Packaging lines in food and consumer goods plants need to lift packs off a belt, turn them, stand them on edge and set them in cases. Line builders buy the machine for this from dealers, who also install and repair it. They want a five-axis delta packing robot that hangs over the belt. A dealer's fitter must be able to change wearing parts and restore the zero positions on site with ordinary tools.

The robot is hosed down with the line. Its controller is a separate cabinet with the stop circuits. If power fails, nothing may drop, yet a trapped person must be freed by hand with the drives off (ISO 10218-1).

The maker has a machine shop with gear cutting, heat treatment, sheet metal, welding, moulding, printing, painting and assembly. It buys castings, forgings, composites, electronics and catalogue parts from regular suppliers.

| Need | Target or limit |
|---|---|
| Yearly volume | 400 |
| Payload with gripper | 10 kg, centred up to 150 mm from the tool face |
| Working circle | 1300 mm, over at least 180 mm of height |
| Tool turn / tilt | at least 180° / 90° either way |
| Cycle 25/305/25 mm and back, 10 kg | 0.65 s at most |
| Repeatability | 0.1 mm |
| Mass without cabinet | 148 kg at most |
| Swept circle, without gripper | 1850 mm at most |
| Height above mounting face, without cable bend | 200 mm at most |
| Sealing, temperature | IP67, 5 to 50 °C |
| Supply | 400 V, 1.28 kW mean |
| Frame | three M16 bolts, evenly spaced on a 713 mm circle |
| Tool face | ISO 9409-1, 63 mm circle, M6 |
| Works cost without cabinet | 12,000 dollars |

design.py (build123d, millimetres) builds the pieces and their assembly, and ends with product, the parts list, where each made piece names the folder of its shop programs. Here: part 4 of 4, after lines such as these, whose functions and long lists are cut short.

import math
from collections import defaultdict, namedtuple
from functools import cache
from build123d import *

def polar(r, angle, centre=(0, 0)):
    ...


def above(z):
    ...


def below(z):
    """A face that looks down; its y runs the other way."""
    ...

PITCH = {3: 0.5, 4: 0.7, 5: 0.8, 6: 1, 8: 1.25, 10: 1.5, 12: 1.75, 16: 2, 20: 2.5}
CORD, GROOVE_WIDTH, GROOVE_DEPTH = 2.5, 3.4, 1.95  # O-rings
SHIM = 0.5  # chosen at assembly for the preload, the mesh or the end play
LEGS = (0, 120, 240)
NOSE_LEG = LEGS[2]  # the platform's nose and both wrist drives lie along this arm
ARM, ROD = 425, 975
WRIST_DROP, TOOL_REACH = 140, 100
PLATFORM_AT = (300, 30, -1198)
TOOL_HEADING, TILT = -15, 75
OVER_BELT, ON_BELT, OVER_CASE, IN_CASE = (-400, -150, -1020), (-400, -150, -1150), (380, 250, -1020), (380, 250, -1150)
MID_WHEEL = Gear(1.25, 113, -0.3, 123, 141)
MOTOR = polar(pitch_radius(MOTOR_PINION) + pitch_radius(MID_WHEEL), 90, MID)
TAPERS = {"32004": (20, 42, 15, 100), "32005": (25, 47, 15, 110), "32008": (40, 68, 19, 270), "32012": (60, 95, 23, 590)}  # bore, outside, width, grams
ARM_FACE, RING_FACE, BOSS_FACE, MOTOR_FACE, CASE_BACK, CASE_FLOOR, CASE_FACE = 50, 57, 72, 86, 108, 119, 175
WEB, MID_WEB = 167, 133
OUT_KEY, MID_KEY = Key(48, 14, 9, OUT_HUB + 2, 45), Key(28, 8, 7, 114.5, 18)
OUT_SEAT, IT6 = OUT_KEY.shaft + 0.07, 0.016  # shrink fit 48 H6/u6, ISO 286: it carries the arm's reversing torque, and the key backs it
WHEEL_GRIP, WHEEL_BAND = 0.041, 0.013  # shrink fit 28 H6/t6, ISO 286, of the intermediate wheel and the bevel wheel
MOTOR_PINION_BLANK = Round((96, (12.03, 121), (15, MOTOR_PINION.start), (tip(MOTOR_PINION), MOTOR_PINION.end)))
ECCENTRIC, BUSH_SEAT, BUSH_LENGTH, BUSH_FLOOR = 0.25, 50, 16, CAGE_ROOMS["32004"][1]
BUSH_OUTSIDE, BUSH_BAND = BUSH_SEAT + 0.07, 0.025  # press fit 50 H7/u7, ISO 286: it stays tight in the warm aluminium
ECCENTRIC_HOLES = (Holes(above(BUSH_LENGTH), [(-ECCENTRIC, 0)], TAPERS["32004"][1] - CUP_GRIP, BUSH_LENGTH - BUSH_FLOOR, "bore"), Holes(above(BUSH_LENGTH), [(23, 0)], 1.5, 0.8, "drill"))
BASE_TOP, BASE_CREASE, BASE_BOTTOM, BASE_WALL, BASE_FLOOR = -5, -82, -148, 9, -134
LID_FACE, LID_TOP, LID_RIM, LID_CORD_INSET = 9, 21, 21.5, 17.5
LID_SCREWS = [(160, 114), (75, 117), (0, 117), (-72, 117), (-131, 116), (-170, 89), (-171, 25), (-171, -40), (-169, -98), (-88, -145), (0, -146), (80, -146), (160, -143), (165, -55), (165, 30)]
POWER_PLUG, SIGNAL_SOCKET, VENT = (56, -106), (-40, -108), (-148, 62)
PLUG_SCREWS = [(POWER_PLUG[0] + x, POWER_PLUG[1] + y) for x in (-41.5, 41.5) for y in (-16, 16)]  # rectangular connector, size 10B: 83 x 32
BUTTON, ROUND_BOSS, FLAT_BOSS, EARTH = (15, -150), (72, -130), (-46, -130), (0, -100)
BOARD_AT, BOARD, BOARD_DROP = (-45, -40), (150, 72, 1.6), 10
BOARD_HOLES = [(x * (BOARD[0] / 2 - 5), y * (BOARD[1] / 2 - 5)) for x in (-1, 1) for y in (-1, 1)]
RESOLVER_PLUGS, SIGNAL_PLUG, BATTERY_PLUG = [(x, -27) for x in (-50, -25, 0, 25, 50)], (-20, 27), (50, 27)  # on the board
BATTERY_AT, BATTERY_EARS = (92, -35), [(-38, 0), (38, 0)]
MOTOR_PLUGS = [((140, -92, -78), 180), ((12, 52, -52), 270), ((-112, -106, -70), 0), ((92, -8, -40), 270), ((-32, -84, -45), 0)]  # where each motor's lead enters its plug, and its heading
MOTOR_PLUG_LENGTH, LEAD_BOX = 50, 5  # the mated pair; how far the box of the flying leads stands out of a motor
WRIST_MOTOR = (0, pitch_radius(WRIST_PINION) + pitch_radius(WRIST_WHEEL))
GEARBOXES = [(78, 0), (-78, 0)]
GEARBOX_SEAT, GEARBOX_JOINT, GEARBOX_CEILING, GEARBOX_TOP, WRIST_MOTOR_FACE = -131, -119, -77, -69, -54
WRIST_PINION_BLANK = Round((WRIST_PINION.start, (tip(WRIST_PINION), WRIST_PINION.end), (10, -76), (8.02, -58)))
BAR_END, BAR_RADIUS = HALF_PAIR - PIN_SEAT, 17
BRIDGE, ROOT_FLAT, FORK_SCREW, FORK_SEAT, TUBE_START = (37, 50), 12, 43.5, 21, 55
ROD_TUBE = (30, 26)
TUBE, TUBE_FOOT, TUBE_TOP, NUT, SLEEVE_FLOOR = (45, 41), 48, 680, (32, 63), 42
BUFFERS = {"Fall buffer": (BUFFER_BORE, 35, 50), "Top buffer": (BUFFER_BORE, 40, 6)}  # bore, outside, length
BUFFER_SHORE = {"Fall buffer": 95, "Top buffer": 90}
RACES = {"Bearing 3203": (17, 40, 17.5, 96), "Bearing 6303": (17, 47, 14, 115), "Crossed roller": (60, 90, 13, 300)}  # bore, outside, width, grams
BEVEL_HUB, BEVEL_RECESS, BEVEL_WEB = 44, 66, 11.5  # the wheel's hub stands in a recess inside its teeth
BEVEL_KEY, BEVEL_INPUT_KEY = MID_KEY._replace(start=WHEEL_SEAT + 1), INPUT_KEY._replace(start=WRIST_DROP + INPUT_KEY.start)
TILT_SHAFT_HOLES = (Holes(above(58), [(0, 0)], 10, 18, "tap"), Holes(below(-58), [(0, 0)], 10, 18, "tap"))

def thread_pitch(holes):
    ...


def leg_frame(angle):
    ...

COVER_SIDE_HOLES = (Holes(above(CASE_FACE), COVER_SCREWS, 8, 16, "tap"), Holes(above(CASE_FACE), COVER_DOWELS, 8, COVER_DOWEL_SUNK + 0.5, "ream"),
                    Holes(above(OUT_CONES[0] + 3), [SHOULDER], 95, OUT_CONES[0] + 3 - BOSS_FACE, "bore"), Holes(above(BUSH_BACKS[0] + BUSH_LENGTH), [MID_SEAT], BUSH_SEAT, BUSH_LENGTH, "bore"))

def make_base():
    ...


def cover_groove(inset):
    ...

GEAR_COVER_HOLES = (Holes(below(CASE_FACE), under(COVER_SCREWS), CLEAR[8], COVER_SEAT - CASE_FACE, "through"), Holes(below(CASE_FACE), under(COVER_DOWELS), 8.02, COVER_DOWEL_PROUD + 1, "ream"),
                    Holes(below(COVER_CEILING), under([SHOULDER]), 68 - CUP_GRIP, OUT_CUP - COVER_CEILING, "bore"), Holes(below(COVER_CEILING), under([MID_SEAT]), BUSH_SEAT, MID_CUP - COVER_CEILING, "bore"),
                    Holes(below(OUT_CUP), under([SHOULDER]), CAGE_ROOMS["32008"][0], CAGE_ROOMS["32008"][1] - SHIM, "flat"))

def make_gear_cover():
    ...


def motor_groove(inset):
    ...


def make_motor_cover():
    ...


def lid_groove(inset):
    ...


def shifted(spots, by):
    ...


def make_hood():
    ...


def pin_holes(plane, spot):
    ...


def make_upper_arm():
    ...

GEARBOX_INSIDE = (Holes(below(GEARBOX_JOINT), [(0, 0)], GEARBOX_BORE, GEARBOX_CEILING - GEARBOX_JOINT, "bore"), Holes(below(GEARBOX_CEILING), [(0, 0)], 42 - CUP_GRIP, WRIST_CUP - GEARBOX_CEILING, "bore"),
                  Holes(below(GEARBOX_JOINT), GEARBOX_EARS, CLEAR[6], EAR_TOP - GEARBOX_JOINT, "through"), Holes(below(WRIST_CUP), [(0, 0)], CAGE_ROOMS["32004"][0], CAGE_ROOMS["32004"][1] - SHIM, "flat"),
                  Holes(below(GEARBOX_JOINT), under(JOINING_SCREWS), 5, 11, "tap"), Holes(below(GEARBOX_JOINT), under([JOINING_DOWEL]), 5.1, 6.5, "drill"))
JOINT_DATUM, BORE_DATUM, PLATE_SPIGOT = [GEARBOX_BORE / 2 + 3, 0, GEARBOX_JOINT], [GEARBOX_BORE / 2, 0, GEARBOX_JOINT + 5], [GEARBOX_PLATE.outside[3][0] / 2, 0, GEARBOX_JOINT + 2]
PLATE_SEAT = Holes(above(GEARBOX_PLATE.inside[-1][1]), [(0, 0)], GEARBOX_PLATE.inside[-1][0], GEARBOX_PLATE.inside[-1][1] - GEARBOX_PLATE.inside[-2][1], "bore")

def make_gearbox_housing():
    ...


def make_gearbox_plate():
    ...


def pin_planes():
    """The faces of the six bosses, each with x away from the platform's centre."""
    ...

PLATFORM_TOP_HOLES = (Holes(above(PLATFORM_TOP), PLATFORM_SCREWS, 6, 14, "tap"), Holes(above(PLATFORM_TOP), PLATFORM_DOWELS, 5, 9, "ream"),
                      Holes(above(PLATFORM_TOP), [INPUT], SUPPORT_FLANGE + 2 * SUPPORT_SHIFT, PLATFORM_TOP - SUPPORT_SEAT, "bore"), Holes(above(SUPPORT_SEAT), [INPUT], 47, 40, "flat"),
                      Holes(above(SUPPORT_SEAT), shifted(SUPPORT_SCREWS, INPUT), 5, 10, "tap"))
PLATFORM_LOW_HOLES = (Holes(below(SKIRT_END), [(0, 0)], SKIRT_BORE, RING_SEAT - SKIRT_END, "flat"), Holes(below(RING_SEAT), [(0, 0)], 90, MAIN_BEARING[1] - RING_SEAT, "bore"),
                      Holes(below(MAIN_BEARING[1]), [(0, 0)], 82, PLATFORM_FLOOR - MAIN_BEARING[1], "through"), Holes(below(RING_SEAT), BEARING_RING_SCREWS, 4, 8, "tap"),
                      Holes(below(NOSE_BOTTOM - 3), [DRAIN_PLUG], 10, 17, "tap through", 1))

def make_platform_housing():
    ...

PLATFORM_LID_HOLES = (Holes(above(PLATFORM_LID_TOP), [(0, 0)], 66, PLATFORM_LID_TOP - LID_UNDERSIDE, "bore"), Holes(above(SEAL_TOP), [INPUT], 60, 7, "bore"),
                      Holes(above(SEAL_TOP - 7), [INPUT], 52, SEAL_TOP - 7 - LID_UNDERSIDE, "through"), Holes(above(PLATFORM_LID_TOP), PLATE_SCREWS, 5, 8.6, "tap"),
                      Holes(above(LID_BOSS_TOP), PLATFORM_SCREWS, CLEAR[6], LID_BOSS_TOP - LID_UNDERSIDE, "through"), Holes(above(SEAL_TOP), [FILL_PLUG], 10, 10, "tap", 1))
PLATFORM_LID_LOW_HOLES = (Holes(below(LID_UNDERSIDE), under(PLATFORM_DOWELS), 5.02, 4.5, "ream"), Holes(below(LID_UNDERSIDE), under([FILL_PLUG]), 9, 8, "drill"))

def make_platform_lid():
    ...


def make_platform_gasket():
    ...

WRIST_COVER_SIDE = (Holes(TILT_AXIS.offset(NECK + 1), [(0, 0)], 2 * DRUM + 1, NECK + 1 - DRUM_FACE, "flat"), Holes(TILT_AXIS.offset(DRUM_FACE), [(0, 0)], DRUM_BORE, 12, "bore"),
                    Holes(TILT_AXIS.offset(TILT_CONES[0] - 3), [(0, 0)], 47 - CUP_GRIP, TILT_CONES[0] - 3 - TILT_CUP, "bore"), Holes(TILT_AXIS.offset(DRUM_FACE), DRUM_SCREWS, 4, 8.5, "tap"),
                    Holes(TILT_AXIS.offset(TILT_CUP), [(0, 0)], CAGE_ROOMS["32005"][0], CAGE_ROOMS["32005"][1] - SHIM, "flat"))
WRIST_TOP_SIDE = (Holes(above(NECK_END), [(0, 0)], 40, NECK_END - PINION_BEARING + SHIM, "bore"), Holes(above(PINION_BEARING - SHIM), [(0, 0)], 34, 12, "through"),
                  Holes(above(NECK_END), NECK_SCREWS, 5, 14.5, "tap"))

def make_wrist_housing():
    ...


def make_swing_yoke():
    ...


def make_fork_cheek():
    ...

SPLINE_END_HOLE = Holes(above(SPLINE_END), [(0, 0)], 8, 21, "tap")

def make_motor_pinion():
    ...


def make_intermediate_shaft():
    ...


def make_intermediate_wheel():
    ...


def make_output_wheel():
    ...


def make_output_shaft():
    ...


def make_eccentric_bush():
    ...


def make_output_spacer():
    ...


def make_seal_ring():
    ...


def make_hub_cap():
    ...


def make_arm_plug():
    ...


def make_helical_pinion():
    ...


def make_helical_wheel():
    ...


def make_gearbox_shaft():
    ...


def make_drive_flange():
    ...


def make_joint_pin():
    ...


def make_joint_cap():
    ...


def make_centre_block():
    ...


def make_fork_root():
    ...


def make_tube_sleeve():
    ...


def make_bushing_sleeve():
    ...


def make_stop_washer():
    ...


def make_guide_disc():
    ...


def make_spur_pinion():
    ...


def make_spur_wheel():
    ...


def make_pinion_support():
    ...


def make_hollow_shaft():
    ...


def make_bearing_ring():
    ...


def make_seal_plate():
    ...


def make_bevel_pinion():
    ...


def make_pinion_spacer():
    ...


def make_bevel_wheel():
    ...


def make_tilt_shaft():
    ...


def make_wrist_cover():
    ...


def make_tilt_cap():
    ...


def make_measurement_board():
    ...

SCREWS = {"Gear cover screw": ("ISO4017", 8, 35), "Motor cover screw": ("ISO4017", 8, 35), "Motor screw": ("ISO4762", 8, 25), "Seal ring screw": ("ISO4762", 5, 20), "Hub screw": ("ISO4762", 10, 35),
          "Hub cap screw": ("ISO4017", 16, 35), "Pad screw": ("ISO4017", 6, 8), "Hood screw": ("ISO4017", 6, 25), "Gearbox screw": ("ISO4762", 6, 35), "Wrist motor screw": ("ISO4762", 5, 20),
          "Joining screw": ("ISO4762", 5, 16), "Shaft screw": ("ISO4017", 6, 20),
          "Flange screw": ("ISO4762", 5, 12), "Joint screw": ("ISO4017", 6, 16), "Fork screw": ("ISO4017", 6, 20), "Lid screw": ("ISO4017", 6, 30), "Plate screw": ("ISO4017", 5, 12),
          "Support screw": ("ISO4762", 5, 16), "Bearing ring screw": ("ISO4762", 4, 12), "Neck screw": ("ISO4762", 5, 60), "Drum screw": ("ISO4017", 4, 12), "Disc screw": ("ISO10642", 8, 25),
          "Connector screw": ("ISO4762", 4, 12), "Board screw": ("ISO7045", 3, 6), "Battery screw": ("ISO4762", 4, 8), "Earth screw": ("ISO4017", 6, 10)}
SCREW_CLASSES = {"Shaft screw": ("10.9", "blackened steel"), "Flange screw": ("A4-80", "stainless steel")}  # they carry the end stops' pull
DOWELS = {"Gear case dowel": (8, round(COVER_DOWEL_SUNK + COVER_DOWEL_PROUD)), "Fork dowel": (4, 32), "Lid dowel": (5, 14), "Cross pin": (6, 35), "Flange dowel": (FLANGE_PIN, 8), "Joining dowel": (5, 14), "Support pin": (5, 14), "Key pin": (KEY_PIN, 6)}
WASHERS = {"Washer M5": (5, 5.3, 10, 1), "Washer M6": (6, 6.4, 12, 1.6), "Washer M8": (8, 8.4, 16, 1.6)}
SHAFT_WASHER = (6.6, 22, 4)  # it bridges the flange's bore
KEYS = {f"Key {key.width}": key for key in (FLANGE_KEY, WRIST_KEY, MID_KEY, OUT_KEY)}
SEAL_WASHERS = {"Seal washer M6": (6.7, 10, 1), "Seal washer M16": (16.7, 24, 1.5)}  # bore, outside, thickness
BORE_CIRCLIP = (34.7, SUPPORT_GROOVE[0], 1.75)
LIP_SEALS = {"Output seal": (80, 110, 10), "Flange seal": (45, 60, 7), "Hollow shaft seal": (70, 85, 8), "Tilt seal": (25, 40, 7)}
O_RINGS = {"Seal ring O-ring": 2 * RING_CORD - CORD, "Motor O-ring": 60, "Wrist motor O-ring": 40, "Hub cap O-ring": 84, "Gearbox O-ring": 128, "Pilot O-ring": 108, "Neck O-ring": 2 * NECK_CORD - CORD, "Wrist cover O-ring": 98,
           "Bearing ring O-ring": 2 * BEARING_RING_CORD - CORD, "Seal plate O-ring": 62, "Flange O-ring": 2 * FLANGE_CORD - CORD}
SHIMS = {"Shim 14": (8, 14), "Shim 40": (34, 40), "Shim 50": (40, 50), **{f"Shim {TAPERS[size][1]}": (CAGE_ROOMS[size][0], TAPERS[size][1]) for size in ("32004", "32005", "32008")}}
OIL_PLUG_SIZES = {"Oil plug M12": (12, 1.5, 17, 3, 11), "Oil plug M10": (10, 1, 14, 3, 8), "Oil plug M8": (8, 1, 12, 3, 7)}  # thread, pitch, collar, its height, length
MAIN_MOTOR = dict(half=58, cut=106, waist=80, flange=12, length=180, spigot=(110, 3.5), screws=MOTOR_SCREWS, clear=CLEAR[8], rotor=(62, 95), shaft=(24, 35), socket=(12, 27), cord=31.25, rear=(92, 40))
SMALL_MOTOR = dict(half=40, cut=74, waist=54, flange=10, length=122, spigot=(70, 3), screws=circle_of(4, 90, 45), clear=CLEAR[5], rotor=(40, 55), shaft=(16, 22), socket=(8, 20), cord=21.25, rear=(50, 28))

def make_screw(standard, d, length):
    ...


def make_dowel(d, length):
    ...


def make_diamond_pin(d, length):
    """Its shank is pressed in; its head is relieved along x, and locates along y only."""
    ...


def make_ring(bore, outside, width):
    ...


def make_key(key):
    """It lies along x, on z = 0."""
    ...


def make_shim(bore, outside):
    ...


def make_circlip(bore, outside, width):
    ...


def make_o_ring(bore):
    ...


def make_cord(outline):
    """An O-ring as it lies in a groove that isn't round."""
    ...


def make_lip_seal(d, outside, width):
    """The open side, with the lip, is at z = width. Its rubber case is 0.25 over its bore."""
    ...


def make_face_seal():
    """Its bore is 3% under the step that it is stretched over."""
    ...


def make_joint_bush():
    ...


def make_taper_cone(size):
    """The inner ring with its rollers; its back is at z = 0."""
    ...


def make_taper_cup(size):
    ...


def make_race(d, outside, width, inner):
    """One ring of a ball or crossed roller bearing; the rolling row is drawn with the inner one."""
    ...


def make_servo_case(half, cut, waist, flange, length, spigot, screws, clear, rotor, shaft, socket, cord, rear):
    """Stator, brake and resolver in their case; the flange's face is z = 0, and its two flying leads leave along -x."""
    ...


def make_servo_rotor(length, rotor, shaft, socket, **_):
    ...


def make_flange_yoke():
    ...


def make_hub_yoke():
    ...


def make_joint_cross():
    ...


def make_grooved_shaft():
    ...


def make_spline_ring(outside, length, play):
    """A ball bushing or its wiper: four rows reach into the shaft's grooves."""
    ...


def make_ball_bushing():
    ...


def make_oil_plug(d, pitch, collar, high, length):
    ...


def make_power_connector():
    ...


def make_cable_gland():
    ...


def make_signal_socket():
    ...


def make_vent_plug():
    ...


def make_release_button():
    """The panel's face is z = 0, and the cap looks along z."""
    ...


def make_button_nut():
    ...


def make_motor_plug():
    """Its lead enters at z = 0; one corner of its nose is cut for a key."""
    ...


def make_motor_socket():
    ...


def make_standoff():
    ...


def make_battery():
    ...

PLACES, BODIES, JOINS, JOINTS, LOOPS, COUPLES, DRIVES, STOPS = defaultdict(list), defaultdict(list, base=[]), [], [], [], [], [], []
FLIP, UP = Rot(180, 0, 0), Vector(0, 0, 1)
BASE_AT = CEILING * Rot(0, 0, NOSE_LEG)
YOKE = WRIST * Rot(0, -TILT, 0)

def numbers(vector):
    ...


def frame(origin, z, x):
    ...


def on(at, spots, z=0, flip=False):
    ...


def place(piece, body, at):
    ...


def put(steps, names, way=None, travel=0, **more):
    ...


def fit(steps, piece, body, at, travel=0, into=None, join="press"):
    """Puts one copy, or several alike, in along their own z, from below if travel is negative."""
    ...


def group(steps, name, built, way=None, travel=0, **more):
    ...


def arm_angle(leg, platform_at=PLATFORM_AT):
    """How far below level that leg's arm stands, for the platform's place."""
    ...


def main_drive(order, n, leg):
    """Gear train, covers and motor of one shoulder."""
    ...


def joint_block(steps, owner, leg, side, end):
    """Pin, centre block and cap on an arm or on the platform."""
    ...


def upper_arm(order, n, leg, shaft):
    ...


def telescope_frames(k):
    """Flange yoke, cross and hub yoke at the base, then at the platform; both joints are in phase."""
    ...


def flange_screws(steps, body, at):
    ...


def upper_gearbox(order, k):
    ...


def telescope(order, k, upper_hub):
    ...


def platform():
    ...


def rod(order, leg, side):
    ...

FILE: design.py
def electrics(order):
    fit(order, "Brake release button", "base", on(BASE_AT, [BUTTON], BASE_BOTTOM - 2, True), 50)
    put(order, [place("Button nut", "base", BASE_AT * Pos(*BUTTON, BASE_FLOOR))], path=[[0, 0, 35], numbers(Plane(BASE_AT).y_dir * 45), [0, 0, 120]])
    fit(order, "Washer M6", "base", on(BASE_AT, [EARTH], GEARBOX_SEAT), 5)
    fit(order, "Earth screw", "base", on(BASE_AT, [EARTH], GEARBOX_SEAT + WASHERS["Washer M6"][3]), 14)
    for spot, heading in MOTOR_PLUGS:
        put(order, [place(piece, "base", BASE_AT * frame(spot, polar(1, heading), UP)) for piece in ("Motor plug", "Motor socket")], UP, 100)
    steps, board_at = [], BASE_AT * Pos(*BOARD_AT)
    fit(steps, "Hood", "base", BASE_AT)
    fit(steps, "Hood O-ring", "base", BASE_AT * Pos(0, 0, LID_FACE + GROOVE_DEPTH / 2), -5)
    fit(steps, "Board post", "base", on(board_at, BOARD_HOLES, LID_FACE, True), 8)
    fit(steps, "Measurement board", "base", board_at * Pos(0, 0, LID_FACE - BOARD_DROP) * FLIP, 5)
    fit(steps, "Board screw", "base", on(board_at, BOARD_HOLES, LID_FACE - BOARD_DROP - BOARD[2], True), 8)
    fit(steps, "Battery", "base", on(BASE_AT, [BATTERY_AT], LID_FACE, True), 5)
    fit(steps, "Battery screw", "base", on(BASE_AT, shifted(BATTERY_EARS, BATTERY_AT), LID_FACE - 2, True), 10)
    fit(steps, "Power connector", "base", on(BASE_AT, [POWER_PLUG], LID_TOP + 2), 25)
    fit(steps, "Connector screw", "base", on(BASE_AT, PLUG_SCREWS, LID_TOP + 7), 14)
    fit(steps, "Cable gland", "base", on(BASE_AT, [POWER_PLUG], LID_TOP + 105), 12)
    fit(steps, "Signal socket", "base", on(BASE_AT, [SIGNAL_SOCKET], LID_TOP + 2), 20)
    fit(steps, "Vent plug", "base", on(BASE_AT, [VENT], LID_TOP + 2), 12)
    group(order, "hood", steps, UP, 125)
    fit(order, "Hood screw", "base", on(BASE_AT, LID_SCREWS, LID_TOP + 2), 28)


def lay_out():
    order = []
    fit(order, "Base", "base", BASE_AT)
    shafts = [main_drive(order, n + 1, leg) for n, leg in enumerate(LEGS)]
    hubs = [upper_gearbox(order, k) for k in (0, 1)]
    electrics(order)
    for n, leg in enumerate(LEGS):
        upper_arm(order, n + 1, leg, shafts[n])
    for k in (0, 1):
        telescope(order, k, hubs[k])
    steps = platform()
    for leg in LEGS:
        for side in (1, -1):
            joint_block(steps, "platform", leg, side, 1)
    group(order, "platform", steps, UP, -10)
    for k in (0, 1):
        flange_screws(order, f"pinion {k + 4}", telescope_frames(k)[1][0])
    for leg in LEGS:
        for side in (1, -1):
            rod(order, leg, side)
    return order


def cable(d, finish, start, leaves, *points, arrives=(0, 0, 1)):
    """A lead inside the base, in the base's frame."""
    points = [Vector(p) for p in (start, *points)]
    ways = [Vector(leaves), *((b - p).normalized() + (p - a).normalized() for a, p, b in zip(points, points[1:], points[2:])), Vector(arrives)]
    return {"d": d, "finish": finish, "through": [["base", numbers((BASE_AT * Pos(p)).position), numbers(way.normalized().rotate(Axis.Z, NOSE_LEG))] for p, way in zip(points, ways)]}


def harness():
    """The ways are."""

    def on_board(plug):
        return BOARD_AT[0] + plug[0], BOARD_AT[1] - plug[1], LID_FACE - BOARD_DROP - BOARD[2]

    def in_connector(x, y):
        return POWER_PLUG[0] + x, POWER_PLUG[1] + y, LID_FACE - 8

    def power_lead(k, d, start, leaves, to_plug, from_socket, pole):
        spot, way = Vector(MOTOR_PLUGS[k][0]), Vector(polar(1, MOTOR_PLUGS[k][1]))
        return [cable(d, "orange rubber", start, leaves, *to_plug, spot, arrives=way), cable(d, "orange rubber", spot + way * MOTOR_PLUG_LENGTH, way, *from_socket, in_connector(*pole))]

    power = (([(212, -74, -73), (176, -86, -76)], [(60, -100, -48)], (8, -7)), ([(-39, 208, -72), (-13, 130, -64)], [(16, -36, -56), (26, -80, -36)], (-22, 7)),
             ([(-163, -143, -72)], [(-10, -110, -64), (26, -113, -36)], (-22, -7)))
    signal = ([(202, -75, -93), (154, -70, -79), (107, -60, -62), (53, -42, -62), (34, -30, -40), (12, -18, -26), on_board(RESOLVER_PLUGS[4])],
              [(-41, 207, -96), (-26, 129, -89), (-21, 66, -75), (-20, 27, -59), (-20, -2, -34), on_board(RESOLVER_PLUGS[3])],
              [(-165, -137, -94), (-141, -94, -86), (-125, -64, -66), (-111, -40, -52), (-99, -20, -31), on_board(RESOLVER_PLUGS[0])])
    leads = []
    for k, leg in enumerate(LEGS):
        exits = [(leg_frame(leg) * Pos(MOTOR[0] - MAIN_MOTOR["half"] - LEAD_BOX, MOTOR[1] + drop, MOTOR_FACE - 12)).position for drop in (12, -12)]
        leads += [*power_lead(k, 8, exits[0], polar(-1, leg), *power[k]), cable(5, "green rubber", exits[1], polar(-1, leg), *signal[k])]
    exits = [(x + side * 14, WRIST_MOTOR[1] - SMALL_MOTOR["half"] - LEAD_BOX, WRIST_MOTOR_FACE + 14) for x, _ in GEARBOXES for side in (1, -1)]
    return leads + [*power_lead(3, 6, exits[0], (0, -1), [], [(86, -88, -28)], (22, 7)),
                    cable(5, "green rubber", exits[1], (0, -1), (44, -42, -46), (-2, -52, -46), (-33, -33, -48), (-59, -18, -33), on_board(RESOLVER_PLUGS[1])),
                    *power_lead(4, 6, exits[2], (0, -1), [(-62, -20, -46), (-54, -62, -46)], [(47, -93, -30)], (0, 7)),
                    cable(5, "green rubber", exits[3], (0, -1), (-82, -19, -44), (-66, -26, -34), (-48, -20, -22), on_board(RESOLVER_PLUGS[2])),
                    cable(6, "grey rubber", (*SIGNAL_SOCKET, LID_FACE - 4), (0, 0, -1), (-46, -106, -26), (-64, -90, -44), (-72, -72, -30), on_board(SIGNAL_PLUG)),
                    *(cable(1.8, finish, (BATTERY_AT[0] - 31, BATTERY_AT[1] - pole, -4), (-1, 0), (32 + pole / 2, -44 - pole, -23), (19 + pole, -54 - pole, -25), (9 + pole, -63 - pole / 2, -18), on_board((BATTERY_PLUG[0] + pole, BATTERY_PLUG[1])))
                      for finish, pole in (("red rubber", -1.25), ("black rubber", 1.25))),
                    cable(6, "black rubber", (*BUTTON, BASE_BOTTOM + 44), (0, 0, 1), (21, -144, -75), (40, -125, -42), (48, -117, -22), in_connector(-6, -7)),
                    cable(4, "#9ab52e rubber", (*EARTH, GEARBOX_SEAT + 5.6), (0, 0, 1), (30, -116, -92), (72, -119, -50), in_connector(22, -7))]


def move(platform_at, heading, tilt, seconds):
    """The five axes for a place of the platform and a lie of the tool."""
    arms = {f"axis {n + 1}": round(arm_angle(leg, platform_at) - arm_angle(leg), 2) for n, leg in enumerate(LEGS)}
    return {"move": {**arms, "axis 4": heading - TOOL_HEADING, "axis 5": tilt - TILT}, "seconds": seconds}


def parents_first(joints):
    placed, out = {"base"}, []
    while len(out) < len(joints):
        ready = [j for j in joints if j["on"] in placed and j["moves"] not in placed]
        out += ready
        placed |= {j["moves"] for j in ready}
    return out


def copies(piece, shape):
    return [shape.moved(at) for at in PLACES[piece]]


WHITE, BRIGHT, SATIN = "#ececea paint", "stainless steel", "#8d7a6c metal"


def made(folder, material, finish):
    return {"folder": folder, "material": material, "finish": finish}


def bought(name, material, finish, grams=None, *threads):
    return {"bought": name, "material": material, "finish": finish, **({"grams": grams} if grams else {}), **({"threads": list(threads)} if threads else {})}


def thread(male, d, pitch, z0, z1, plane=Plane.XY):
    return {"male": male, "d": d, "pitch": pitch, "from": numbers(plane.from_local_coords((0, 0, z0))), "to": numbers(plane.from_local_coords((0, 0, z1)))}


def tapped(holes):
    return [thread(False, holes.d, thread_pitch(holes), 0, -holes.depth, holes.plane.shift_origin(holes.plane.from_local_coords(spot))) for spot in holes.spots]


def seats(*groups, frames=(Pos(),), position=0.04, spigots=(), bands=(), **datums):
    """The tolerances of a piece whose bores, dowel holes and spigots are held closer than usual."""
    bores = [{"at": numbers((at * holes.plane.location * Pos(*spot, -holes.depth / 2)).position), "d": holes.d, "size": "H7", "position": position, "ra": 1.6}
             for at in frames for holes in groups for spot in holes.spots]
    return {"general": "ISO 2768-mK", **datums, "features": bores + [{"at": at, "size": "h7", "ra": 1.6} for at in spigots] + list(bands)}


def band(d, z, size):
    """The band of a shrink or press seat about the piece's axis."""
    return {"at": [-d / 2, 0, z], "size": size, "ra": 0.8}


def standard_pieces():
    white = ("Gear cover screw", "Hub cap screw")
    wet = ("Flange screw", "Seal ring screw", "Bearing ring screw", "Connector screw")
    pieces = {name: {"bought": f"{standard} M{d}x{length}", "finish": WHITE if name in white else BRIGHT if standard == "ISO4017" or name in wet else "blackened steel"}
              for name, (standard, d, length) in SCREWS.items()}
    pieces |= {name: {"bought": f"{pieces[name]['bought']} {grade}", "finish": finish} for name, (grade, finish) in SCREW_CLASSES.items()}
    pieces |= {name: {"bought": f"ISO2338 {d}x{length}"} for name, (d, length) in DOWELS.items()}
    # The cross pins carry a falling platform's pull
    pieces["Cross pin"] = bought("dowel pin ISO 8734 {} x {}, martensitic stainless steel, hardened".format(*DOWELS["Cross pin"]), "stainless steel 420", BRIGHT)
    pieces |= {name: {"bought": f"ISO7089 M{size[0]}", "finish": BRIGHT} for name, size in WASHERS.items()}
    pieces |= {name: bought(f"parallel key DIN 6885 A {key.width} x {key.height} x {key.length}", "steel C45", "steel") for name, key in KEYS.items()}
    pieces |= {name: bought("polyurethane buffer {} x {} x {}, {} Shore A".format(*size, BUFFER_SHORE[name]), "TPU", "#3a3430 rubber") for name, size in BUFFERS.items()}
    pieces |= {name: {"bought": f"ORING {bore:g}x{CORD}", "material": "rubber NBR", "finish": "black rubber"} for name, bore in O_RINGS.items()}
    pieces |= {name: bought(f"O-ring {(outline(0).wire().length / math.pi - CORD):.0f} x {CORD}, NBR", "rubber NBR", "black rubber") for name, outline in (("Gear cover O-ring", cover_groove), ("Motor cover O-ring", motor_groove), ("Hood O-ring", lid_groove))}
    pieces |= {name: bought("radial shaft seal {} x {} x {}, FKM, food grade".format(*size), "rubber FKM", "black rubber") for name, size in LIP_SEALS.items()}
    pieces |= {name: bought(f"shim ring {bore} x {outside} x {SHIM}", "steel", "steel") for name, (bore, outside) in SHIMS.items()}
    pieces |= {name: bought("bonded seal washer {} x {} x {}, A4 with NBR lip".format(*size), "stainless steel 316", BRIGHT) for name, size in SEAL_WASHERS.items()}
    pieces["Bore circlip"] = {**bought("circlip DIN 472 40 x 1.75", "spring steel", "blackened steel"), "flexible": True}
    pieces |= {name: bought(f"screw plug DIN 908 M{d}x{pitch} with seal, A4", "stainless steel 316", SATIN, None, thread(True, d, pitch, 0, -length)) for name, (d, pitch, _, _, length) in OIL_PLUG_SIZES.items()}
    for ring, share in (("inner", 0.6), ("outer", 0.4)):
        pieces |= {f"Bearing {size} {ring} ring": bought(f"taper roller bearing {size} X, {d} x {outside} x {width}", "bearing steel 100Cr6", "steel", round(share * grams)) for size, (d, outside, width, grams) in TAPERS.items()}
        for (name, (d, outside, width, grams)), kind in zip(RACES.items(), ("double row angular contact ball bearing 3203", "deep groove ball bearing 6303", "crossed roller bearing RB6013")):
            pieces[f"{name} {ring} ring"] = bought(f"{kind}, {d} x {outside} x {width}", "bearing steel 100Cr6", "steel", round(share * grams))
    return pieces


if __name__ == "__main__":
    order = lay_out()
    assembly = Compound(children=[
        *copies("Base", make_base()),  # Base
        *copies("Gear cover", make_gear_cover()),  # Gear cover
        *copies("Motor cover", make_motor_cover()),  # Motor cover
        *copies("Hood", make_hood()),  # Hood
        *copies("Upper arm", make_upper_arm()),  # Upper arm
        *copies("Hub cap", make_hub_cap()),  # Hub cap
        *copies("Arm plug", make_arm_plug()),  # Arm plug
        *copies("Motor pinion", make_motor_pinion()),  # Motor pinion
        *copies("Intermediate shaft", make_intermediate_shaft()),  # Intermediate shaft
        *copies("Intermediate wheel", make_intermediate_wheel()),  # Intermediate wheel
        *copies("Output wheel", make_output_wheel()),  # Output wheel
        *copies("Output shaft", make_output_shaft()),  # Output shaft
        *copies("Output spacer", make_output_spacer()),  # Output spacer
        *copies("Eccentric bush", make_eccentric_bush()),  # Eccentric bush
        *copies("Seal ring", make_seal_ring()),  # Seal ring
        *copies("Gearbox housing", make_gearbox_housing()),  # Gearbox housing
        *copies("Gearbox plate", make_gearbox_plate()),  # Gearbox plate
        *copies("Helical pinion", make_helical_pinion()),  # Helical pinion
        *copies("Helical wheel", make_helical_wheel()),  # Helical wheel
        *copies("Gearbox shaft", make_gearbox_shaft()),  # Gearbox shaft
        *copies("Drive flange", make_drive_flange()),  # Drive flange
        *copies("Joint pin", make_joint_pin()),  # Joint pin
        *copies("Centre block", make_centre_block()),  # Centre block
        *copies("Joint cap", make_joint_cap()),  # Joint cap
        *copies("Fork cheek", make_fork_cheek()),  # Fork cheek
        *copies("Fork root", make_fork_root()),  # Fork root
        *copies("Grooved shaft", make_grooved_shaft()),  # Grooved shaft
        *copies("Guide disc", make_guide_disc()),  # Guide disc
        *copies("Bushing sleeve", make_bushing_sleeve()),  # Bushing sleeve
        *copies("Stop washer", make_stop_washer()),  # Stop washer
        *copies("Tube sleeve", make_tube_sleeve()),  # Tube sleeve
        *copies("Platform housing", make_platform_housing()),  # Platform housing
        *copies("Platform lid", make_platform_lid()),  # Platform lid
        *copies("Platform gasket", make_platform_gasket()),  # Platform gasket
        *copies("Seal plate", make_seal_plate()),  # Seal plate
        *copies("Spur pinion", make_spur_pinion()),  # Spur pinion
        *copies("Pinion support", make_pinion_support()),  # Pinion support
        *copies("Spur wheel", make_spur_wheel()),  # Spur wheel
        *copies("Hollow shaft", make_hollow_shaft()),  # Hollow shaft
        *copies("Bearing ring", make_bearing_ring()),  # Bearing ring
        *copies("Wrist housing", make_wrist_housing()),  # Wrist housing
        *copies("Wrist cover", make_wrist_cover()),  # Wrist cover
        *copies("Bevel pinion", make_bevel_pinion()),  # Bevel pinion
        *copies("Pinion spacer", make_pinion_spacer()),  # Pinion spacer
        *copies("Bevel wheel", make_bevel_wheel()),  # Bevel wheel
        *copies("Tilt shaft", make_tilt_shaft()),  # Tilt shaft
        *copies("Swing yoke", make_swing_yoke()),  # Swing yoke
        *copies("Tilt cap", make_tilt_cap()),  # Tilt cap
        *copies("Measurement board", make_measurement_board()),  # Measurement board
        *copies("Main motor", make_servo_case(**MAIN_MOTOR)),  # Main motor
        *copies("Main motor rotor", make_servo_rotor(**MAIN_MOTOR)),  # Main motor rotor
        *copies("Wrist motor", make_servo_case(**SMALL_MOTOR)),  # Wrist motor
        *copies("Wrist motor rotor", make_servo_rotor(**SMALL_MOTOR)),  # Wrist motor rotor
        *copies("Bearing 32004 inner ring", make_taper_cone("32004")),  # Bearing 32004 inner ring
        *copies("Bearing 32004 outer ring", make_taper_cup("32004")),  # Bearing 32004 outer ring
        *copies("Bearing 32005 inner ring", make_taper_cone("32005")),  # Bearing 32005 inner ring
        *copies("Bearing 32005 outer ring", make_taper_cup("32005")),  # Bearing 32005 outer ring
        *copies("Bearing 32008 inner ring", make_taper_cone("32008")),  # Bearing 32008 inner ring
        *copies("Bearing 32008 outer ring", make_taper_cup("32008")),  # Bearing 32008 outer ring
        *copies("Bearing 32012 inner ring", make_taper_cone("32012")),  # Bearing 32012 inner ring
        *copies("Bearing 32012 outer ring", make_taper_cup("32012")),  # Bearing 32012 outer ring
        *copies("Bearing 3203 inner ring", make_race(*RACES["Bearing 3203"][:3], True)),  # Bearing 3203 inner ring
        *copies("Bearing 3203 outer ring", make_race(*RACES["Bearing 3203"][:3], False)),  # Bearing 3203 outer ring
        *copies("Bearing 6303 inner ring", make_race(*RACES["Bearing 6303"][:3], True)),  # Bearing 6303 inner ring
        *copies("Bearing 6303 outer ring", make_race(*RACES["Bearing 6303"][:3], False)),  # Bearing 6303 outer ring
        *copies("Crossed roller inner ring", make_race(*RACES["Crossed roller"][:3], True)),  # Crossed roller inner ring
        *copies("Crossed roller outer ring", make_race(*RACES["Crossed roller"][:3], False)),  # Crossed roller outer ring
        *copies("Needle bearing", make_ring(12.02, 18.02, 12)),  # Needle bearing
        *copies("Joint bush", make_joint_bush()),  # Joint bush
        *copies("Joint seal", make_face_seal()),  # Joint seal
        *copies("Rod tube", make_ring(*ROD_TUBE[::-1], ROD - 2 * TUBE_START)),  # Rod tube
        *copies("Telescope tube", make_ring(*TUBE[::-1], TUBE_TOP - 3 - TUBE_FOOT)),  # Telescope tube
        *copies("Flange yoke", make_flange_yoke()),  # Flange yoke
        *copies("Joint cross", make_joint_cross()),  # Joint cross
        *copies("Hub yoke", make_hub_yoke()),  # Hub yoke
        *copies("Ball bushing", make_ball_bushing()),  # Ball bushing
        *copies("Shaft wiper", make_spline_ring(NUT[0] + 0.25, 6, -0.15)),  # Shaft wiper
        *copies("Fall buffer", make_ring(*BUFFERS["Fall buffer"])),  # Fall buffer
        *copies("Top buffer", make_ring(*BUFFERS["Top buffer"])),  # Top buffer
        *copies("Gear cover O-ring", make_cord(cover_groove)),  # Gear cover O-ring
        *copies("Motor cover O-ring", make_cord(motor_groove)),  # Motor cover O-ring
        *copies("Hood O-ring", make_cord(lid_groove)),  # Hood O-ring
        *copies("Power connector", make_power_connector()),  # Power connector
        *copies("Cable gland", make_cable_gland()),  # Cable gland
        *copies("Signal socket", make_signal_socket()),  # Signal socket
        *copies("Vent plug", make_vent_plug()),  # Vent plug
        *copies("Brake release button", make_release_button()),  # Brake release button
        *copies("Button nut", make_button_nut()),  # Button nut
        *copies("Board post", make_standoff()),  # Board post
        *copies("Battery", make_battery()),  # Battery
        *copies("Motor plug", make_motor_plug()),  # Motor plug
        *copies("Motor socket", make_motor_socket()),  # Motor socket
        *copies("Output seal", make_lip_seal(*LIP_SEALS["Output seal"])),  # Output seal
        *copies("Flange seal", make_lip_seal(*LIP_SEALS["Flange seal"])),  # Flange seal
        *copies("Hollow shaft seal", make_lip_seal(*LIP_SEALS["Hollow shaft seal"])),  # Hollow shaft seal
        *copies("Tilt seal", make_lip_seal(*LIP_SEALS["Tilt seal"])),  # Tilt seal
        *copies("Seal ring O-ring", make_o_ring(O_RINGS["Seal ring O-ring"])),  # Seal ring O-ring
        *copies("Motor O-ring", make_o_ring(O_RINGS["Motor O-ring"])),  # Motor O-ring
        *copies("Wrist motor O-ring", make_o_ring(O_RINGS["Wrist motor O-ring"])),  # Wrist motor O-ring
        *copies("Hub cap O-ring", make_o_ring(O_RINGS["Hub cap O-ring"])),  # Hub cap O-ring
        *copies("Gearbox O-ring", make_o_ring(O_RINGS["Gearbox O-ring"])),  # Gearbox O-ring

        *copies("Pilot O-ring", make_o_ring(O_RINGS["Pilot O-ring"])),  # Pilot O-ring
        *copies("Neck O-ring", make_o_ring(O_RINGS["Neck O-ring"])),  # Neck O-ring
        *copies("Wrist cover O-ring", make_o_ring(O_RINGS["Wrist cover O-ring"])),  # Wrist cover O-ring
        *copies("Bearing ring O-ring", make_o_ring(O_RINGS["Bearing ring O-ring"])),  # Bearing ring O-ring
        *copies("Seal plate O-ring", make_o_ring(O_RINGS["Seal plate O-ring"])),  # Seal plate O-ring
        *copies("Flange O-ring", make_o_ring(O_RINGS["Flange O-ring"])),  # Flange O-ring
        *copies("Shim 14", make_shim(*SHIMS["Shim 14"])),  # Shim 14
        *copies("Shim 40", make_shim(*SHIMS["Shim 40"])),  # Shim 40
        *copies("Shim 42", make_shim(*SHIMS["Shim 42"])),  # Shim 42
        *copies("Shim 47", make_shim(*SHIMS["Shim 47"])),  # Shim 47
        *copies("Shim 50", make_shim(*SHIMS["Shim 50"])),  # Shim 50
        *copies("Shim 68", make_shim(*SHIMS["Shim 68"])),  # Shim 68
        *copies("Seal washer M6", make_ring(*SEAL_WASHERS["Seal washer M6"])),  # Seal washer M6
        *copies("Seal washer M16", make_ring(*SEAL_WASHERS["Seal washer M16"])),  # Seal washer M16
        *copies("Bore circlip", make_circlip(*BORE_CIRCLIP)),  # Bore circlip
        *copies("Oil plug M12", make_oil_plug(*OIL_PLUG_SIZES["Oil plug M12"])),  # Oil plug M12
        *copies("Oil plug M10", make_oil_plug(*OIL_PLUG_SIZES["Oil plug M10"])),  # Oil plug M10
        *copies("Oil plug M8", make_oil_plug(*OIL_PLUG_SIZES["Oil plug M8"])),  # Oil plug M8
        *copies("Gear case dowel", make_dowel(*DOWELS["Gear case dowel"])),  # Gear case dowel
        *copies("Diamond pin", make_diamond_pin(*DOWELS["Gear case dowel"])),  # Diamond pin
        *copies("Fork dowel", make_dowel(*DOWELS["Fork dowel"])),  # Fork dowel
        *copies("Lid dowel", make_dowel(*DOWELS["Lid dowel"])),  # Lid dowel
        *copies("Cross pin", make_dowel(*DOWELS["Cross pin"])),  # Cross pin
        *copies("Flange dowel", make_dowel(*DOWELS["Flange dowel"])),  # Flange dowel
        *copies("Support pin", make_dowel(*DOWELS["Support pin"])),  # Support pin
        *copies("Key pin", make_dowel(*DOWELS["Key pin"])),  # Key pin
        *copies("Joining dowel", make_dowel(*DOWELS["Joining dowel"])),  # Joining dowel
        *copies("Key 5", make_key(KEYS["Key 5"])),  # Key 5
        *copies("Key 6", make_key(KEYS["Key 6"])),  # Key 6
        *copies("Key 8", make_key(KEYS["Key 8"])),  # Key 8
        *copies("Key 14", make_key(KEYS["Key 14"])),  # Key 14
        *copies("Shaft washer", make_ring(*SHAFT_WASHER)),  # Shaft washer
        *copies("Washer M5", make_ring(*WASHERS["Washer M5"][1:])),  # Washer M5
        *copies("Washer M6", make_ring(*WASHERS["Washer M6"][1:])),  # Washer M6
        *copies("Washer M8", make_ring(*WASHERS["Washer M8"][1:])),  # Washer M8
        *copies("Gear cover screw", make_screw(*SCREWS["Gear cover screw"])),  # Gear cover screw
        *copies("Motor cover screw", make_screw(*SCREWS["Motor cover screw"])),  # Motor cover screw
        *copies("Motor screw", make_screw(*SCREWS["Motor screw"])),  # Motor screw
        *copies("Seal ring screw", make_screw(*SCREWS["Seal ring screw"])),  # Seal ring screw
        *copies("Hub screw", make_screw(*SCREWS["Hub screw"])),  # Hub screw
        *copies("Hub cap screw", make_screw(*SCREWS["Hub cap screw"])),  # Hub cap screw
        *copies("Pad screw", make_screw(*SCREWS["Pad screw"])),  # Pad screw
        *copies("Hood screw", make_screw(*SCREWS["Hood screw"])),  # Hood screw
        *copies("Gearbox screw", make_screw(*SCREWS["Gearbox screw"])),  # Gearbox screw
        *copies("Wrist motor screw", make_screw(*SCREWS["Wrist motor screw"])),  # Wrist motor screw
        *copies("Joining screw", make_screw(*SCREWS["Joining screw"])),  # Joining screw
        *copies("Shaft screw", make_screw(*SCREWS["Shaft screw"])),  # Shaft screw
        *copies("Flange screw", make_screw(*SCREWS["Flange screw"])),  # Flange screw
        *copies("Joint screw", make_screw(*SCREWS["Joint screw"])),  # Joint screw
        *copies("Fork screw", make_screw(*SCREWS["Fork screw"])),  # Fork screw
        *copies("Lid screw", make_screw(*SCREWS["Lid screw"])),  # Lid screw
        *copies("Plate screw", make_screw(*SCREWS["Plate screw"])),  # Plate screw
        *copies("Support screw", make_screw(*SCREWS["Support screw"])),  # Support screw
        *copies("Bearing ring screw", make_screw(*SCREWS["Bearing ring screw"])),  # Bearing ring screw
        *copies("Neck screw", make_screw(*SCREWS["Neck screw"])),  # Neck screw
        *copies("Drum screw", make_screw(*SCREWS["Drum screw"])),  # Drum screw
        *copies("Disc screw", make_screw(*SCREWS["Disc screw"])),  # Disc screw
        *copies("Connector screw", make_screw(*SCREWS["Connector screw"])),  # Connector screw
        *copies("Board screw", make_screw(*SCREWS["Board screw"])),  # Board screw
        *copies("Battery screw", make_screw(*SCREWS["Battery screw"])),  # Battery screw
        *copies("Earth screw", make_screw(*SCREWS["Earth screw"])),  # Earth screw
    ])

    # The motors are wound and finished to order, with a socket for the pinion in the shaft, an O-ring groove in the spigot and two flying leads
    main_servo = "AC servo motor 3 kW 400 V, 9.6 N m rated, 29 N m peak, 4000 rpm at most, with resolver, thermistor, shaft seal and 24 V brake 12 N m"
    wrist_servo = "AC servo motor 750 W 400 V, 2.4 N m rated, 7.2 N m peak, 6000 rpm at most, with resolver, thermistor, shaft seal and 24 V brake 3.2 N m"
    cardan = "sealed universal joint 42 mm with needle bearings, 64 mm flange and 20 mm hub, 60 N m"
    spline = "ball spline size 20, stainless, ground and matched: shaft 650 long with its ends drilled, and nut 32 x 63 with keyway, 90 N m"
    plugs = "keyed in-line plug and socket, 9 poles, 600 V 16 A, latched"
    button = "brake release push button 22 mm, change-over contact 24 V 6 A, IP67, with its seal and nut"
    product = {
        "name": "Five-axis delta packing robot, 10 kg, 1300 mm",
        "yearly": 400,
        "pieces": {
            "Base": made("base", "aluminium A356", WHITE),
            "Gear cover": made("gear_cover", "aluminium A356", WHITE),
            "Motor cover": made("motor_cover", "aluminium A356", WHITE),
            "Hood": made("hood", "aluminium A356", WHITE),
            "Upper arm": made("upper_arm", "aluminium A356", WHITE),
            "Hub cap": made("hub_cap", "aluminium 6061-T6", WHITE),
            "Arm plug": made("arm_plug", "aluminium 6061-T6", "#4a4a4a metal"),
            "Motor pinion": made("motor_pinion", "case-hardening steel 16MnCr5", "steel"),
            "Intermediate shaft": made("intermediate_shaft", "case-hardening steel 16MnCr5", "steel"),
            "Intermediate wheel": made("intermediate_wheel", "case-hardening steel 16MnCr5", "steel"),
            "Output wheel": made("output_wheel", "case-hardening steel 16MnCr5", "steel"),
            "Output shaft": made("output_shaft", "stainless steel 420", BRIGHT),
            "Output spacer": made("output_spacer", "mild steel S235", "steel"),
            "Eccentric bush": made("eccentric_bush", "alloy steel 42CrMo4", "steel"),
            "Seal ring": made("seal_ring", "aluminium 6061-T6", "aluminium"),
            "Gearbox housing": made("gearbox_housing", "aluminium A356", "aluminium"),
            "Gearbox plate": made("gearbox_plate", "aluminium 6061-T6", "#5a5650 metal"),
            "Helical pinion": made("helical_pinion", "case-hardening steel 16MnCr5", "steel"),
            "Helical wheel": made("helical_wheel", "case-hardening steel 16MnCr5", "steel"),
            "Gearbox shaft": made("gearbox_shaft", "alloy steel 42CrMo4", "steel"),
            "Drive flange": made("drive_flange", "stainless steel 420", BRIGHT),
            "Joint pin": made("joint_pin", "stainless steel 420", BRIGHT),
            "Centre block": made("centre_block", "aluminium 6061-T6", SATIN),
            "Joint cap": made("joint_cap", "stainless steel 316", SATIN),
            "Fork cheek": made("fork_cheek", "stainless steel 316", SATIN),
            "Fork root": made("fork_root", "aluminium 6061-T6", SATIN),
            "Guide disc": made("guide_disc", "acetal (POM)", "white plastic"),
            "Bushing sleeve": made("bushing_sleeve", "aluminium 6061-T6", WHITE),
            "Stop washer": made("stop_washer", "stainless steel 420", BRIGHT),
            "Tube sleeve": made("tube_sleeve", "stainless steel 316", BRIGHT),
            "Platform housing": made("platform_housing", "aluminium A356", WHITE),
            "Platform lid": made("platform_lid", "aluminium A356", WHITE),
            "Platform gasket": made("platform_gasket", "rubber NBR", "light grey rubber"),
            "Seal plate": made("seal_plate", "aluminium 6061-T6", WHITE),
            "Spur pinion": made("spur_pinion", "case-hardening steel 16MnCr5", "steel"),
            "Pinion support": made("pinion_support", "aluminium 6061-T6", "aluminium"),
            "Spur wheel": made("spur_wheel", "case-hardening steel 16MnCr5", "steel"),
            "Hollow shaft": made("hollow_shaft", "stainless steel 420", BRIGHT),
            "Bearing ring": made("bearing_ring", "aluminium 6061-T6", "aluminium"),
            "Wrist housing": made("wrist_housing", "aluminium A356", WHITE),
            "Wrist cover": made("wrist_cover", "aluminium 6061-T6", "aluminium"),
            "Bevel pinion": made("bevel_pinion", "case-hardening steel 16MnCr5", "steel"),
            "Pinion spacer": made("pinion_spacer", "mild steel S235", "steel"),
            "Bevel wheel": made("bevel_wheel", "case-hardening steel 16MnCr5", "steel"),
            "Tilt shaft": made("tilt_shaft", "stainless steel 420", BRIGHT),
            "Swing yoke": made("swing_yoke", "stainless steel 316", SATIN),
            "Tilt cap": made("tilt_cap", "stainless steel 316", BRIGHT),
            "Measurement board": made("measurement_board", "FR4", "green plastic"),
            "Main motor": bought(main_servo, "steel", "black paint", 6600),
            "Main motor rotor": bought(main_servo, "steel", "steel", 2200),
            "Wrist motor": bought(wrist_servo, "steel", "black paint", 2400),
            "Wrist motor rotor": bought(wrist_servo, "steel", "steel", 650),
            "Needle bearing": bought("drawn cup needle bearing HK1212, 12 x 18 x 12", "bearing steel 100Cr6", "steel", 10),
            "Joint bush": bought("flanged polymer plain bearing bush 14 x 16 x 8, food grade", "acetal (POM)", "#4a4a4a plastic"),
            "Joint seal": bought("V-ring face seal 22 x 30 x 3, FKM, food grade", "rubber FKM", "#3a3430 rubber"),
            "Rod tube": bought(f"carbon fibre tube 30 x 26, white coated, cut to {ROD - 2 * TUBE_START}", "carbon fibre", WHITE, 240),
            "Telescope tube": bought(f"carbon fibre tube 45 x 41, white coated, cut to {TUBE_TOP - 3 - TUBE_FOOT}", "carbon fibre", WHITE, 275),
            "Flange yoke": bought(cardan, "stainless steel 420", SATIN, 220),
            "Joint cross": bought(cardan, "stainless steel 420", BRIGHT, 45),
            "Hub yoke": bought(cardan, "stainless steel 420", SATIN, 150),
            "Grooved shaft": bought(spline, "stainless steel 420", "#77756c chrome", 1480, *tapped(SPLINE_END_HOLE)),
            "Ball bushing": bought(spline, "stainless steel 420", "steel", 200),
            "Diamond pin": bought("diamond locating pin {} x {}, shank m6, head g6, hardened".format(*DOWELS["Gear case dowel"]), "steel", "steel"),
            "Shaft washer": bought("thick washer for M6, {} x {} x {}, hardened to 40 HRC".format(*SHAFT_WASHER), "steel", "blackened steel"),
            "Shaft wiper": bought("wiper seal for a 20 mm four-groove shaft, 32 x 6, NBR", "rubber NBR", "black rubber"),
            # Connector, gland, socket, vent and button come with their own seals, which aren't drawn
            "Power connector": bought("heavy-duty connector size 10B, modular, 20 poles 500 V 16 A and 17 poles 160 V 10 A, keyed, IP67, with housing and hood", "aluminium A380", "#d9d9d6 paint", 420, thread(False, 32, 1.5, 103, 91)),
            "Cable gland": bought("cable gland M32 x 1.5 with bend guard, nickel-plated", "brass", "chrome", 130, thread(True, 32, 1.5, 0, -9)),
            "Signal socket": bought("round signal socket M23, 12 poles, keyed, IP67, M20 x 1.5 panel thread", "brass", "chrome", 60, thread(True, 20, 1.5, 0, -12)),
            "Vent plug": bought("membrane vent M12 x 1.5, IP68", "stainless steel 316", BRIGHT, 20, thread(True, 12, 1.5, 0, -10)),
            "Brake release button": bought(button, "PA6", "black plastic", 45, thread(True, 22, 1, 0, -24)),
            "Button nut": bought(button, "PA6", "black plastic", 4, thread(False, 22, 1, 0, 5)),
            "Board post": bought("hexagon spacer M3 x 10, male and female", "brass", "brass", None, thread(True, 3, 0.5, 0, -6), thread(False, 3, 0.5, BOARD_DROP, BOARD_DROP - 6.5)),
            "Battery": bought("backup battery pack 7.2 V 3.6 Ah, two primary lithium cells with fuse and diode, in its holder", "ABS", "blue plastic", 90),
            "Motor plug": bought(plugs, "PA6", "white plastic", 10),
            "Motor socket": bought(plugs, "PA6", "white plastic", 10),
            **standard_pieces(),
        },
        "bodies": BODIES,
        # Every screw, joint pin and tilt cap is set with medium-strength, food-grade threadlocker, which no join names
        "joins": JOINS,
        # Each arm has its whole range, but not in every combination: the controller keeps the wrist inside its working space, where no rod meets an arm
        "joints": parents_first(JOINTS),
        "loops": LOOPS,
        "couples": COUPLES,
        "stops": STOPS,
        # Rated: the motor's torque through 37.7, 39.6 and 32 to 1, less the losses. Peak: what the drives' current limits let through.
        "drives": DRIVES,
        "tools": [{"on": "Swing yoke-1", "at": numbers((YOKE * Pos(0, 0, -TOOL_REACH)).position), "payload_kg": 10}],
        "order": order,
        # Rails, all from the cabinet, which holds their fuses. Power connector: 400 V from five servo drives (6.2 A rated and 12.5 A peak to each main motor, 1.8 and 3 A to each wrist motor),
        # 24 V 3.5 A from the brake output, a permanent 24 V 4 A, buffered by a battery for ten minutes, for the release button, their common 0 V, the thermistor loop, and earth.
        # Signal socket: 24 V 0.2 A and RS-485 for the measurement board, which makes 12 V for the resolvers' drivers and 3.3 V. Battery: 7.2 V, keeps the turn counts for three years at 0.13 mA.
        # Each motor has an orange cable (three phases, earth, brake pair, thermistor pair) through its plug to the power connector, and a green one (resolver, six cores) to its plug on the board.
        # The black cable has three cores: the button's common feeds the five brakes, from the brake output at rest and from the permanent 24 V while it is pressed, so it works with the drives off.
        # The yellow-green one earths the base. The stop buttons are the cabinet's, and cut the drives and the brake output there.
        # The leads are cut 250 longer than drawn, so that the hood lifts far enough to unplug them; the board's plugs, the ties and the earth's ring lug are left off
        "cables": harness(),
        "show": [move(OVER_BELT, 0, 0, 0.8), move(ON_BELT, 0, 0, 0.3), move(OVER_BELT, 0, 0, 0.3), move(OVER_CASE, 0, 0, 0.8), move(OVER_CASE, 180, -90, 1.2),
                 move(IN_CASE, 180, -90, 0.3), move(IN_CASE, TOOL_HEADING, TILT, 1.2), move(PLATFORM_AT, TOOL_HEADING, TILT, 0.5)],
        # Bearing seats and dowel holes are held to each other, so that shafts run true and any cover fits any leg; what is left of the centres' scatter is set out with the meshes
        # The base's band holds from leg to leg; the seats and dowel holes of one gear case are cut in one set-up, and lie within half of it to each other
        "tolerances": {"Base": seats(*COVER_SIDE_HOLES[1:], frames=[leg_frame(leg) for leg in LEGS], position=0.08), "Gear cover": seats(*GEAR_COVER_HOLES[1:4]),
                       "Eccentric bush": seats(ECCENTRIC_HOLES[0], bands=[band(BUSH_OUTSIDE, BUSH_LENGTH / 2, [0, BUSH_BAND])]),
                       "Intermediate wheel": seats(bands=[band(MID_KEY.shaft, MID_WHEEL.start, "H6")]), "Intermediate shaft": seats(bands=[band(MID_KEY.shaft + WHEEL_GRIP, MID_WHEEL.start, [0, WHEEL_BAND])]),
                       "Bevel wheel": seats(bands=[band(BEVEL_KEY.shaft, BEVEL_WEB, "H6")]), "Tilt shaft": seats(bands=[band(BEVEL_KEY.shaft + WHEEL_GRIP, BEVEL_WEB, [0, WHEEL_BAND])]),
                       # The motors' pinions hold by their fit alone, in sockets of H6
                       **{name: seats(bands=[band(d, end - d, "js6")]) for name, (d, end) in (("Motor pinion", MOTOR_PINION_BLANK.outside[1]), ("Helical pinion", WRIST_PINION_BLANK.outside[-1]))},
                       "Output wheel": {"general": "ISO 2768-mK", "features": [{"at": [-OUT_KEY.shaft / 2, 0, WEB], "size": "H6", "ra": 0.8}]},
                       "Output shaft": {"general": "ISO 2768-mK", "features": [{"at": [-OUT_SEAT / 2, 0, WEB], "size": [0, IT6], "ra": 0.8}]},
                       "Gearbox housing": seats(*GEARBOX_INSIDE[:2], position=0.03, datums=[JOINT_DATUM, BORE_DATUM]),
                       "Gearbox plate": seats(PLATE_SEAT, position=0.03, spigots=[PLATE_SPIGOT], datums=[JOINT_DATUM, PLATE_SPIGOT]),
                       "Platform housing": seats(PLATFORM_TOP_HOLES[1], PLATFORM_LOW_HOLES[1]),
                       "Platform lid": seats(*PLATFORM_LID_HOLES[:2], PLATFORM_LID_LOW_HOLES[0]), "Wrist housing": seats(*WRIST_COVER_SIDE[1:3], WRIST_TOP_SIDE[0])},
        "stands": False,
        "mounted": ["Base-1"],
        "spec": {"grams": 148000, "volts": 400, "watts": 1280, "ip": 67, "celsius": [5, 50], "ambient": 50, "mates": [["Swing yoke-1", "PCD 63"], ["Base-1", "M16"]]},
    }
    for piece, threads in {"Joint pin": [thread(True, 12, PITCH[12], -35.5, -51)], "Tilt cap": [thread(True, 10, PITCH[10], 55.5, 43)], "Tilt shaft": [t for holes in TILT_SHAFT_HOLES for t in tapped(holes)],
                           "Upper arm": [t for plane in (above(BAR_END), below(-BAR_END)) for t in tapped(pin_holes(plane, (ARM, 0))[1])],
                           "Platform housing": [t for plane in pin_planes() for t in tapped(pin_holes(plane, (0, 0))[1])]}.items():
        product["pieces"][piece]["threads"] = threads
